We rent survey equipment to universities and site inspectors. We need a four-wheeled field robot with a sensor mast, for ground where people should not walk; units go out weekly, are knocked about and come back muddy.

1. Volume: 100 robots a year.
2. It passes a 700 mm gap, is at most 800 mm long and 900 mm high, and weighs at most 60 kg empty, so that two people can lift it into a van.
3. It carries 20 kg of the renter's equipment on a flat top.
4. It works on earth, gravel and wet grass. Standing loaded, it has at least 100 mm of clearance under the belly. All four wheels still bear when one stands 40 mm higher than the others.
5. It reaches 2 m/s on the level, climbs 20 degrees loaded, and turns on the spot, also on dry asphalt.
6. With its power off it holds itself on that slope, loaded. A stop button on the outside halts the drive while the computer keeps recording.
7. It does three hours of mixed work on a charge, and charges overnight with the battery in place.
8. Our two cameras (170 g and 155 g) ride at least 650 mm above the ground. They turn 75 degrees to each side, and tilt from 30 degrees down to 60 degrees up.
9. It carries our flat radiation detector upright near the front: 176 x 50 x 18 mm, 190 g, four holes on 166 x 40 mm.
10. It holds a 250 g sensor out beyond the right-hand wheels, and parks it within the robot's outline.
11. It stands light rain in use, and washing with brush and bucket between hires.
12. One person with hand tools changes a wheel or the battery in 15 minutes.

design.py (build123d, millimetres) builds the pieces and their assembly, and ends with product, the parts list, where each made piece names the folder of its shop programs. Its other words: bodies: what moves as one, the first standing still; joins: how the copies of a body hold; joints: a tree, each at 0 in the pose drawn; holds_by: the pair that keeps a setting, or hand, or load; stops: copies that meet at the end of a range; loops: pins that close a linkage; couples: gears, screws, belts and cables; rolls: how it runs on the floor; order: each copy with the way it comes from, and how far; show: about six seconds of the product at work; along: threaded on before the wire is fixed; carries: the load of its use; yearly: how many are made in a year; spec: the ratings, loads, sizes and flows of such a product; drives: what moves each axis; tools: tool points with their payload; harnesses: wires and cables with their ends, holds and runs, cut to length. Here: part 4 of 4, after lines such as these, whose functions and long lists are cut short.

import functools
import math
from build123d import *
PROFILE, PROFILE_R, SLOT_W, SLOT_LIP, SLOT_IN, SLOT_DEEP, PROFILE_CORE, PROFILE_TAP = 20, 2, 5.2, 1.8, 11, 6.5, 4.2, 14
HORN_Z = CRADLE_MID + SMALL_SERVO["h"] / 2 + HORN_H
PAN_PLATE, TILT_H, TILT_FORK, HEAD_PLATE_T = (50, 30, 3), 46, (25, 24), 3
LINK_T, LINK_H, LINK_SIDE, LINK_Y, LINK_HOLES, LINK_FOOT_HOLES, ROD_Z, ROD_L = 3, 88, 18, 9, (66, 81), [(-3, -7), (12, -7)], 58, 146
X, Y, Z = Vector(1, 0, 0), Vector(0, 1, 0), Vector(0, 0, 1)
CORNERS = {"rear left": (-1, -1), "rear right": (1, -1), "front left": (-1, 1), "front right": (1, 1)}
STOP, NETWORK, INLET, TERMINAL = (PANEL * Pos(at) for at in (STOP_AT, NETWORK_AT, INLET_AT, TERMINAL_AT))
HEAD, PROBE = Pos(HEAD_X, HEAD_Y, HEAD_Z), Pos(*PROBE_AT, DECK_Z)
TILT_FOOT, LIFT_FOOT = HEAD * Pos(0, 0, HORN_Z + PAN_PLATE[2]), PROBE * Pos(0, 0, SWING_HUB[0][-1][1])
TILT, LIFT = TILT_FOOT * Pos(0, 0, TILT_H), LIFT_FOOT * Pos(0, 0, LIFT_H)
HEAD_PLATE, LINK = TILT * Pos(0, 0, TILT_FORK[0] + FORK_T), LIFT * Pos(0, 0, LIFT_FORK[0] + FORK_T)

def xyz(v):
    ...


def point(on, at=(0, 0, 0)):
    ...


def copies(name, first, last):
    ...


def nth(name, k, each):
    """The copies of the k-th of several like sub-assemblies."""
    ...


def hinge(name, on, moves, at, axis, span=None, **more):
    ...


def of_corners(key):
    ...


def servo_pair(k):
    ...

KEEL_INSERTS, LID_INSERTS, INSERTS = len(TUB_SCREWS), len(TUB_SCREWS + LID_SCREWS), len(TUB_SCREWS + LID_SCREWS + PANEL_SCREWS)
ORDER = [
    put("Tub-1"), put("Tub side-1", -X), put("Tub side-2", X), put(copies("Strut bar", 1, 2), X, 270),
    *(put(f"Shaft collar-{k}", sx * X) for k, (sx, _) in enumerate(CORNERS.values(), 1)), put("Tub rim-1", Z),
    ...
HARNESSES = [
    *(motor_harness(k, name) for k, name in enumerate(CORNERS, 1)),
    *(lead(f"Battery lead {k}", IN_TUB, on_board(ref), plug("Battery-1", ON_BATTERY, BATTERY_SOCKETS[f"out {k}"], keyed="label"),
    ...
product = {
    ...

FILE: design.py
    "joins": [*of_corners("joins"), ["Battery cradle-1", "Belly plate-1", "weld"], ["Battery pad-1", "Battery-1", "glue"], ["Charge inlet-1", "Control panel-1", "snap"],
              *([f"{kind} cap-{k}", f"{socket}-{k}", "press"] for kind, socket in (("Jack", "Power jack"), ("USB", "USB socket")) for k in (1, 2)),
              ["Inlet cap-1", "Charge inlet-1", "press"],
              # The tub's seams are MIG-welded tight from end to end, and the strut bars with 309 wire
              ["Tub rim-1", "Tub-1", "weld"], *([side, other, "weld"] for side in copies("Tub side", 1, 2) for other in ("Tub-1", "Tub rim-1", *copies("Strut bar", 1, 2))),
              *([f"Shaft collar-{k}", f"Tub side-{2 - k % 2}", "weld"] for k in range(1, 5)),
              *([nut, "Tub-1", "press"] for nut in copies("Belly nut", 1, 6)), *([nut, "Tub rim-1", "press"] for nut in copies("Clinch nut", 1, 4)),
              ["Swing bearing outer-1", "Swing housing-1", "press"], ["Swing hub-1", "Swing bearing inner-1", "glue"], ["Clinch nut-5", "Pan cradle-1", "press"],
              *([nut, f"Pan cradle-{k}", "press"] for k in (1, 2) for nut in nth("Cradle nut", k, 2)),
              *([insert, "Cover-1", "press"] for insert in copies("Insert", 1, INSERTS)),  # knurled and melted in
              # These come fitted in their bought units: the dome cemented, the poles latched, the posts nutted
              ["Camera dome-1", "Down camera-1", "glue"],
              *([f"{pole} {part}-1", holder, "press"] for pole in ("Plus", "Minus") for part, holder in (("pole", "Charge inlet-1"), ("post", "Terminal base-1")))],
    "joints": [
        *of_corners("joints"),
        hinge("head pan", "frame", "neck", point(HEAD, (0, 0, HORN_Z)), Z, (-90, 90)),
        hinge("head tilt", "neck", "head", point(TILT), X, (-45, 90)),
        hinge("probe swing", "frame", "probe turret", point(LIFT_FOOT), -Z, (-30, 120)),
        hinge("probe lift", "probe turret", "probe", point(LIFT), -X, (0, 100), after={"probe swing": 90}),  # the controller first swings it clear of the sensor frame
        {"name": "stop", "type": "slide", "on": "frame", "moves": "stop button", "at": point(STOP, (0, 0, 7)), "axis": xyz(Y), "range": [0, 5], "holds_by": ["Stop head-1", "Stop body-1"]},
    ],
    "loops": of_corners("loops"),
    "stops": of_corners("stops"),
    "couples": of_corners("couples"),
    "drives": [*of_corners("drives"),
               *({"joint": joint, "by": servo_pair(k), "rated": 0.8, "peak": 4.1, "speed": 270} for k, joint in enumerate(("head pan", "probe swing", "head tilt"), 1)),
               {"joint": "probe lift", "by": ["Lift servo case-1", "Lift servo output-1"], "rated": 2.1, "peak": 10.6, "speed": 180}],
    "tools": [{"on": "Head plate-1", "at": point(HEAD_PLATE, (0, 20, HEAD_PLATE_T)), "payload_kg": 0.25},
              {"on": "Probe rod-1", "at": point(LINK, (LINK_SIDE, LINK_Y + LINK_T + PROFILE / 2, ROD_Z + ROD_L)), "payload_kg": 0.25}],
    "rolls": {"along": xyz(Y), "wheels": [[f"{name} wheel", f"Tyre-{k}"] for k, name in enumerate(CORNERS, 1)]},
    "carries": [{"on": ["Deck-1"], "newtons": 200}],
    "harnesses": HARNESSES,
    "order": ORDER,
    "show": [{"move": {"roll": 500, "head pan": 50}, "seconds": 1.6},
             {"move": {"head pan": -70, "head tilt": -30, "probe swing": 90}, "seconds": 1.3},
             {"move": {"probe lift": 85}, "seconds": 1},
             {"move": {"probe lift": 0, "head tilt": 40}, "seconds": 1},
             {"move": {"roll": 0, "head pan": 0, "head tilt": 0, "probe swing": 0}, "seconds": 1.6}],
    "spec": {"size": [613, 722, None], "grams": 49000, "volts": 25.6, "run_hours": 3},
}
